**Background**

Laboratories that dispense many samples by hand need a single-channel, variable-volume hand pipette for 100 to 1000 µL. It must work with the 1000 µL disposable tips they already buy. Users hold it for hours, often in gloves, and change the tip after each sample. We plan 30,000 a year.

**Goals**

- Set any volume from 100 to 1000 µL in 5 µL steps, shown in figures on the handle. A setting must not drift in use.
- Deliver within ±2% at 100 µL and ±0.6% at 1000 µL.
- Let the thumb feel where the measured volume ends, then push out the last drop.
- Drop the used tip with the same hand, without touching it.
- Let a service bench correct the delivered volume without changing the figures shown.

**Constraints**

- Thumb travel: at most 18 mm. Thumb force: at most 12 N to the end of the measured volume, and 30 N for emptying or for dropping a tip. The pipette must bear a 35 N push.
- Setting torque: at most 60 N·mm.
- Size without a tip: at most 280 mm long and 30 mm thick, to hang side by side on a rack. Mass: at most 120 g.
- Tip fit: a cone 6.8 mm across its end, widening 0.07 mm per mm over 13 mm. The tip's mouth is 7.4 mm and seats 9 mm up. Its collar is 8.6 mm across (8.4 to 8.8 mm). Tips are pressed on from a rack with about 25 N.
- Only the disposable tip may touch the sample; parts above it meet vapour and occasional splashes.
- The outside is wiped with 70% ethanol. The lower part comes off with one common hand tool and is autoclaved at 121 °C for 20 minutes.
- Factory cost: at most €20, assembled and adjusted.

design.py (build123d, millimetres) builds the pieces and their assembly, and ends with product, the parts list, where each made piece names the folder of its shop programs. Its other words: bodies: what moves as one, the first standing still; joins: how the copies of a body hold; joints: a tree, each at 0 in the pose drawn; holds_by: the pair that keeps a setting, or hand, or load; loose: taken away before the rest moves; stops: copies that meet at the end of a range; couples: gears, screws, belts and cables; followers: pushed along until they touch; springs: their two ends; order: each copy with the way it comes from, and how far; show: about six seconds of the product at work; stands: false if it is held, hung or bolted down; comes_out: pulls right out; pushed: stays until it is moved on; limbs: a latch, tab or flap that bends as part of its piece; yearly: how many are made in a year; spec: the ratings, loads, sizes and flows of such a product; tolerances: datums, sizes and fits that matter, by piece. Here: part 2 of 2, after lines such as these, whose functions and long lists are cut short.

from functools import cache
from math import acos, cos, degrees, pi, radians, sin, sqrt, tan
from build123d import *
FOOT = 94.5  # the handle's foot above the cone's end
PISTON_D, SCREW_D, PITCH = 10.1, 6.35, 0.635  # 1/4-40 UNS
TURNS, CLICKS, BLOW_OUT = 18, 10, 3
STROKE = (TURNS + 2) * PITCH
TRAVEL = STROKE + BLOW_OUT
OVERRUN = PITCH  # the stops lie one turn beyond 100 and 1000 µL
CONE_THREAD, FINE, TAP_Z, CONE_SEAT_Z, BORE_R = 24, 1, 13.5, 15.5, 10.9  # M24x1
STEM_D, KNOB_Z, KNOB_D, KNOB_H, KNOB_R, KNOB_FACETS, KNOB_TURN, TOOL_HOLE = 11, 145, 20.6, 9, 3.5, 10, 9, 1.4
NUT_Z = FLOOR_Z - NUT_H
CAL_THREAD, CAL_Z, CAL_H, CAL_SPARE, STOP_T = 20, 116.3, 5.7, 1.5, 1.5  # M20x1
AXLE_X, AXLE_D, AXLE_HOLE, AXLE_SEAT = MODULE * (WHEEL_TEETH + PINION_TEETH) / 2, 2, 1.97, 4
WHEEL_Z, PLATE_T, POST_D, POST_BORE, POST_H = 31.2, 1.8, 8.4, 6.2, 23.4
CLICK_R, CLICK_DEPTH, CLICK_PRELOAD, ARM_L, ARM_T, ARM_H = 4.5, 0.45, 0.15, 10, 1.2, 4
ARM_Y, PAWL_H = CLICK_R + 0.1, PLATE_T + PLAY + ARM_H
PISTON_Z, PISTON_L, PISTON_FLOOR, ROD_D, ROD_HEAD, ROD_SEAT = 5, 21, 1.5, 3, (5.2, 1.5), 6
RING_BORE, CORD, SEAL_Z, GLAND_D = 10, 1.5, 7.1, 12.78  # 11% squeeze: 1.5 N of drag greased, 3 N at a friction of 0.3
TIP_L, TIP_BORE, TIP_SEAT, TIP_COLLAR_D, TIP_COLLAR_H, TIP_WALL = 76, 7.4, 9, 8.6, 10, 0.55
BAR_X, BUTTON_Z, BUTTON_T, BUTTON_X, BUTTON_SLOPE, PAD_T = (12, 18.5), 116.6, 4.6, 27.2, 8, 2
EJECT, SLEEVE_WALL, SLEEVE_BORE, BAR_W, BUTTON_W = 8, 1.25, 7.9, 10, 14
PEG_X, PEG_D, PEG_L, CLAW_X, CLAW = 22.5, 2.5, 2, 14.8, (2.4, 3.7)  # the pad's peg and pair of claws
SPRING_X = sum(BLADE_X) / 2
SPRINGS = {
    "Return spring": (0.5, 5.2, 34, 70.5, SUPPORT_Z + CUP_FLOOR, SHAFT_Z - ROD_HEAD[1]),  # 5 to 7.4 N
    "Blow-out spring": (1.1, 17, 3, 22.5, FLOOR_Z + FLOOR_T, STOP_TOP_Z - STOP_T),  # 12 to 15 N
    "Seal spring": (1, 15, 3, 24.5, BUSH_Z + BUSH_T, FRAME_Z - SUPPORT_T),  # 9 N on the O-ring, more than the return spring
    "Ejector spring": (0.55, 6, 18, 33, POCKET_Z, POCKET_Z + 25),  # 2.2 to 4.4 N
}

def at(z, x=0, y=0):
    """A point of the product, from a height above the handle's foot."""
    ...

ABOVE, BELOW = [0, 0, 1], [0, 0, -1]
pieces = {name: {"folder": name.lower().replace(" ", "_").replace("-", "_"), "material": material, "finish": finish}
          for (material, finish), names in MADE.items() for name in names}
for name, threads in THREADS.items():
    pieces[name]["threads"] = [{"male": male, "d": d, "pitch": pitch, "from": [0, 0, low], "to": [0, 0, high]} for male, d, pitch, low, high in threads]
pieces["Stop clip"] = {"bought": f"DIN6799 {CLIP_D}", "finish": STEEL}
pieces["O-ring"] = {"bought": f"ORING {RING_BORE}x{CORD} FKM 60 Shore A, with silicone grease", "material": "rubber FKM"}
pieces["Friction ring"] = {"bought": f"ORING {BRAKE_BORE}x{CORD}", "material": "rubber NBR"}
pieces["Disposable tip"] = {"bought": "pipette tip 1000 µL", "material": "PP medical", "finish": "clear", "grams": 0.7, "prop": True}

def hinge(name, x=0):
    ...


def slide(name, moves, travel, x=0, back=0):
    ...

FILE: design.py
def spring(name, body, x=0):
    return {"copy": f"{name}-1", "from": ["frame", at(SPRINGS[name][-2], x)], "to": [body, at(SPRINGS[name][-1], x)]}


def put(copy, way=ABOVE, travel=40):
    return {"put": [copy], "from": way, "travel": travel}


def act(name, joint, grip, point, by, curve, source="worked"):
    return {"act": name, "joint": joint, "from": curve[0][0], "to": curve[-1][0], "grip": grip, "at": point, "hold": "Handle-1",
            "by": by, "curve": curve, "source": source}


DIAL = [-360 * (TURNS + OVERRUN / PITCH), 360 * OVERRUN / PITCH]
CALIBRATE = [-360 * CAL_SPARE / FINE, 360 * (CAL_H + CAL_SPARE) / FINE]
CARRY = {"upper pinion": "Transfer pinion-3", "tens": "Digit wheel-3", "middle pinion": "Transfer pinion-2", "hundreds": "Digit wheel-2",
         "lower pinion": "Transfer pinion-1", "thousands": "Digit wheel-1"}  # each is pushed by the one before
THUMB, METERING = at(KNOB_Z + KNOB_H), ["Return spring-1", ["Piston-1", "O-ring-1"]]
TAPER = ["Disposable tip-1", "Tip cone-1"]
product = {
    "name": "Variable-volume micropipette 100-1000 µL",
    "yearly": 30000,
    "stands": False,
    "pieces": pieces,
    "bodies": {
        "frame": ["Handle-1"],  # with the tip cone, which unscrews for service only
        "nut": ["Travelling nut-1"], "knob": ["Plunger shaft-1", "Stop clip-1", "Knob stem-1", "Knob cap-1"],
        "piston": ["Piston-1", "Piston rod-1", "Return spring-1"],  # only the spring's upper end moves with the rod
        "first stop": ["Calibration sleeve-1"], "calibration": ["Calibration nut-1", "Friction ring-1"],
        "drum": ["Drive drum-1"], **{name: [copy] for name, copy in CARRY.items()},
        "ejector": ["Ejector pusher-1", "Ejector pad-1", "Ejector sleeve-1"], "tip": ["Disposable tip-1"],
    },
    "joins": [
        ["Grip-1", "Handle-1", "overmould"], ["Window-1", "Handle-1", "snap"],
        ["Knob stem-1", "Plunger shaft-1", "press"], ["Knob cap-1", "Knob stem-1", "snap"], ["Piston-1", "Piston rod-1", "press"],
        ["Counter frame-1", "Handle-1", "snap"], ["Counter axle-1", "Counter frame-1", "press"], ["Click pawl-1", "Counter axle-1", "press"],
        ["Ejector pad-1", "Ejector pusher-1", "snap"],  # its locating peg is also pressed in
        ["Ejector sleeve-1", "Ejector pusher-1", "snap"],
        ["Ejector pusher-1", "Handle-1", "snap"],  # its catch only ends the way up: the pusher still slides
    ],
    "joints": [
        # the travel is that at 1000 µL, and less at lower settings; the thumb holds it down, and the return spring lifts it by the rod
        {**slide("plunger", "nut", TRAVEL), "holds_by": "hand"},
        {"name": "volume", "type": "screw", "on": "nut", "moves": "knob", "at": at(NUT_Z), "axis": ABOVE, "pitch": PITCH,
         "range": DIAL, "holds_by": ["Click pawl-1", "Drive drum-1"]},
        {"name": "calibration", "type": "screw", "on": "frame", "moves": "calibration", "at": at(CAL_Z), "axis": ABOVE, "pitch": FINE,
         "range": CALIBRATE, "comes_out": True, "holds_by": ["Friction ring-1", "Handle-1"]},
        slide("piston", "piston", TRAVEL, back=OVERRUN), slide("first stop", "first stop", BLOW_OUT, back=CAL_H + CAL_SPARE), slide("ejector", "ejector", EJECT, SPRING_X),
        {**hinge("drum"), "holds_by": ["front pawl", "Drive drum-1"]}, *(hinge(name, AXLE_X if "pinion" in name else 0) for name in CARRY),
        {**slide("tip", "tip", TIP_SEAT), "at": at(-FOOT), "loose": True, "holds_by": TAPER},
    ],
    "stops": [
        {"joint": "plunger", "at": 0, "between": ["Travelling nut-1", "Handle-1"]},
        {"joint": "plunger", "at": TRAVEL, "between": ["Knob stem-1", "Calibration sleeve-1"]},
        {"joint": "first stop", "at": BLOW_OUT, "between": ["Calibration sleeve-1", "Handle-1"]},
        {"joint": "volume", "at": DIAL[1], "between": ["Stop clip-1", "Travelling nut-1"]},
        {"joint": "volume", "at": DIAL[0], "between": ["Plunger shaft-1", "Travelling nut-1"]},
        {"joint": "calibration", "at": CALIBRATE[0], "between": ["Calibration nut-1", "Handle-1"]},
        {"joint": "ejector", "at": 0, "between": ["Ejector pusher-1", "Handle-1"]},
        {"joint": "ejector", "at": EJECT, "between": ["Ejector pusher-1", "Handle-1"]},
    ],
    "couples": [{"follows": "drum", "drive": "volume", "ratio": 1, "between": ["Drive drum-1", "Plunger shaft-1"]}],
    "limbs": [{"name": name, "of": "Click pawl-1", "box": [[-2, low, PLATE_T + 0.1], [ARM_L - 0.1, high, PAWL_H + 1]],
               "at": [ARM_L - 0.1, side * (ARM_Y + ARM_T / 2), PAWL_H - ARM_H / 2], "axis": [0, 0, -side], "range": [0, 5]}
              for name, side, low, high in (("rear pawl", 1, 3, 7), ("front pawl", -1, -7, -3))],
    "followers": [
        {"joint": "piston", "between": ["Piston rod-1", "Plunger shaft-1"], "toward": -1},
        {"joint": "first stop", "between": ["Calibration sleeve-1", "Knob stem-1", "Calibration nut-1"], "toward": -1},
        {"joint": "rear pawl", "between": ["rear pawl", "Drive drum-1"], "toward": -1},
        {"joint": "front pawl", "between": ["front pawl", "Drive drum-1"], "toward": -1},
        {"joint": "tip", "between": ["Disposable tip-1", "Ejector sleeve-1"], "pushed": True},
        *({"joint": name, "between": [copy, driver], "pushed": True} for (name, copy), driver in zip(CARRY.items(), ["Drive drum-1", *CARRY.values()])),
    ],
    "springs": [spring("Return spring", "piston"), spring("Blow-out spring", "first stop"), spring("Seal spring", "frame"),
                spring("Ejector spring", "ejector", SPRING_X)],
    "tolerances": {"Piston": {"features": [{"at": [PISTON_D / 2, 0, PISTON_L / 2], "size": [-0.02, 0.02], "ra": 0.4}]},  # 4 µL in 1000
                   "Tip cone": {"features": [{"at": [GLAND_D / 2, 0, SEAL_Z + CORD / 2], "size": [-0.06, 0.06], "ra": 0.8}]}},  # 9 to 13% squeeze
    "order": [
        {"put": ["Handle-1"]}, put("Grip-1", [-1, 0, 0]),  # the grip is moulded in place
        {"group": "screw", "steps": [{"put": ["Plunger shaft-1"]}, put("Travelling nut-1", BELOW), put("Stop clip-1", [-1, 0, 0], 10)]},
        put("@screw", BELOW, 130),
        {"group": "calibration", "steps": [{"put": ["Calibration nut-1"]}, put("Friction ring-1", BELOW, 10)]},
        *map(put, ("Blow-out spring-1", "Calibration sleeve-1", "@calibration", "Knob stem-1", "Knob cap-1")),
        {"group": "counter", "steps": [{"put": ["Counter frame-1"]}, *map(put, (
            "Counter axle-1", *reversed(CARRY.values()), "Drive drum-1", "Click pawl-1"))]},
        put("@counter", BELOW, 70), put("Window-1", [0, -1, 0], 10),
        {"group": "piston", "steps": [{"put": ["Piston rod-1"]}, *(put(c, BELOW, 50) for c in ("Return spring-1", "Spring support-1", "Piston-1"))]},
        {"group": "cone", "steps": [{"put": ["Tip cone-1"]}, *map(put, ("O-ring-1", "Seal bush-1", "Seal spring-1", "@piston"))]},
        put("@cone", BELOW, 60),
        {"group": "pusher", "steps": [{"put": ["Ejector pusher-1"]}, put("Ejector pad-1", ABOVE, 10), put("Ejector spring-1", [-1, 0, 0], 10)]},
        put("@pusher", ABOVE, 160), put("Ejector sleeve-1", BELOW, 110), put("Disposable tip-1", BELOW),
    ],
    "show": [
        {"move": {"plunger": STROKE}, "seconds": 0.8}, {"move": {"plunger": 0}, "seconds": 0.8},
        {"move": {"plunger": STROKE}, "seconds": 0.7}, {"move": {"plunger": TRAVEL}, "seconds": 0.4}, {"move": {"plunger": 0}, "seconds": 0.6},
        {"move": {"ejector": EJECT}, "seconds": 1, "steady": True}, {"move": {"ejector": 0, "tip": TIP_SEAT}, "seconds": 0.4},
        {"move": {"volume": -1440}, "seconds": 2}, {"move": {"tip": 0}, "seconds": 0.4},
    ],
    "spec": {
        "size": [67, 27, 250], "grams": 100, "mates": [["Tip cone-1", "tip cone 1000"]],
        "wetted": ["Tip cone-1", "Piston-1", "O-ring-1"], "meets": ["water", "ethanol", "autoclave"], "range_c": [4, 121],  # only the lower part is autoclaved
        "work": [{"drive": "plunger", "by": "finger", "out": "piston", "travel": TRAVEL, "newtons": 1}],
        "flows": [{"of": "air", "bar": 0.05, "in": at(1 - FOOT), "out": at(PISTON_Z - 1), "bore": 4}],
        "loads": [{"joint": "plunger", "newtons": 35}, {"joint": "ejector", "newtons": 30},
                  {"on": "Tip cone-1", "newtons": 25, "way": ABOVE, "at": at(5 - FOOT)}],
        "acts": [
            act("volume dial", "volume", "Knob cap-1", at(KNOB_Z + 3, KNOB_D / 2),
                [["Click pawl-1", "Drive drum-1"], ["Plunger shaft-1", "Travelling nut-1"]],
                [[-360 / CLICKS * k - a, torque] for k in range(CLICKS) for a, torque in ((0, 8), (5, 42), (8, 10), (28, 10), (32, -8))] + [[-360, 8]]),
            act("tip on", "tip", "Disposable tip-1", at(TIP_SEAT - TIP_COLLAR_H / 2 - FOOT, TIP_COLLAR_D / 2), [TAPER], [[TIP_SEAT, 0], [0.4, 0], [0, 25]]),
            act("plunger first stop", "plunger", "Knob cap-1", THUMB, METERING, [[0, 0], [0.1, 6.2], [STROKE, 8.1]]),
            act("release to fill", "plunger", "Knob cap-1", THUMB, METERING, [[STROKE, -5.1], [0, -3.2]]),
            act("plunger blow-out", "plunger", "Knob cap-1", THUMB, [*METERING, "Blow-out spring-1"],
                [[STROKE - 1, 8], [STROKE, 8.1], [STROKE + 0.1, 20.4], [TRAVEL, 24]]),
            act("tip eject", "ejector", "Ejector pad-1", at(BUTTON_Z + BUTTON_T + 1, (CLAW_X + PEG_X) / 2), ["Ejector spring-1", TAPER],
                [[0, 0], [0.1, 2.2], [2, 2.8], [2.05, 17], [2.45, 2.9], [EJECT, 4.4]]),
        ],
    },
}
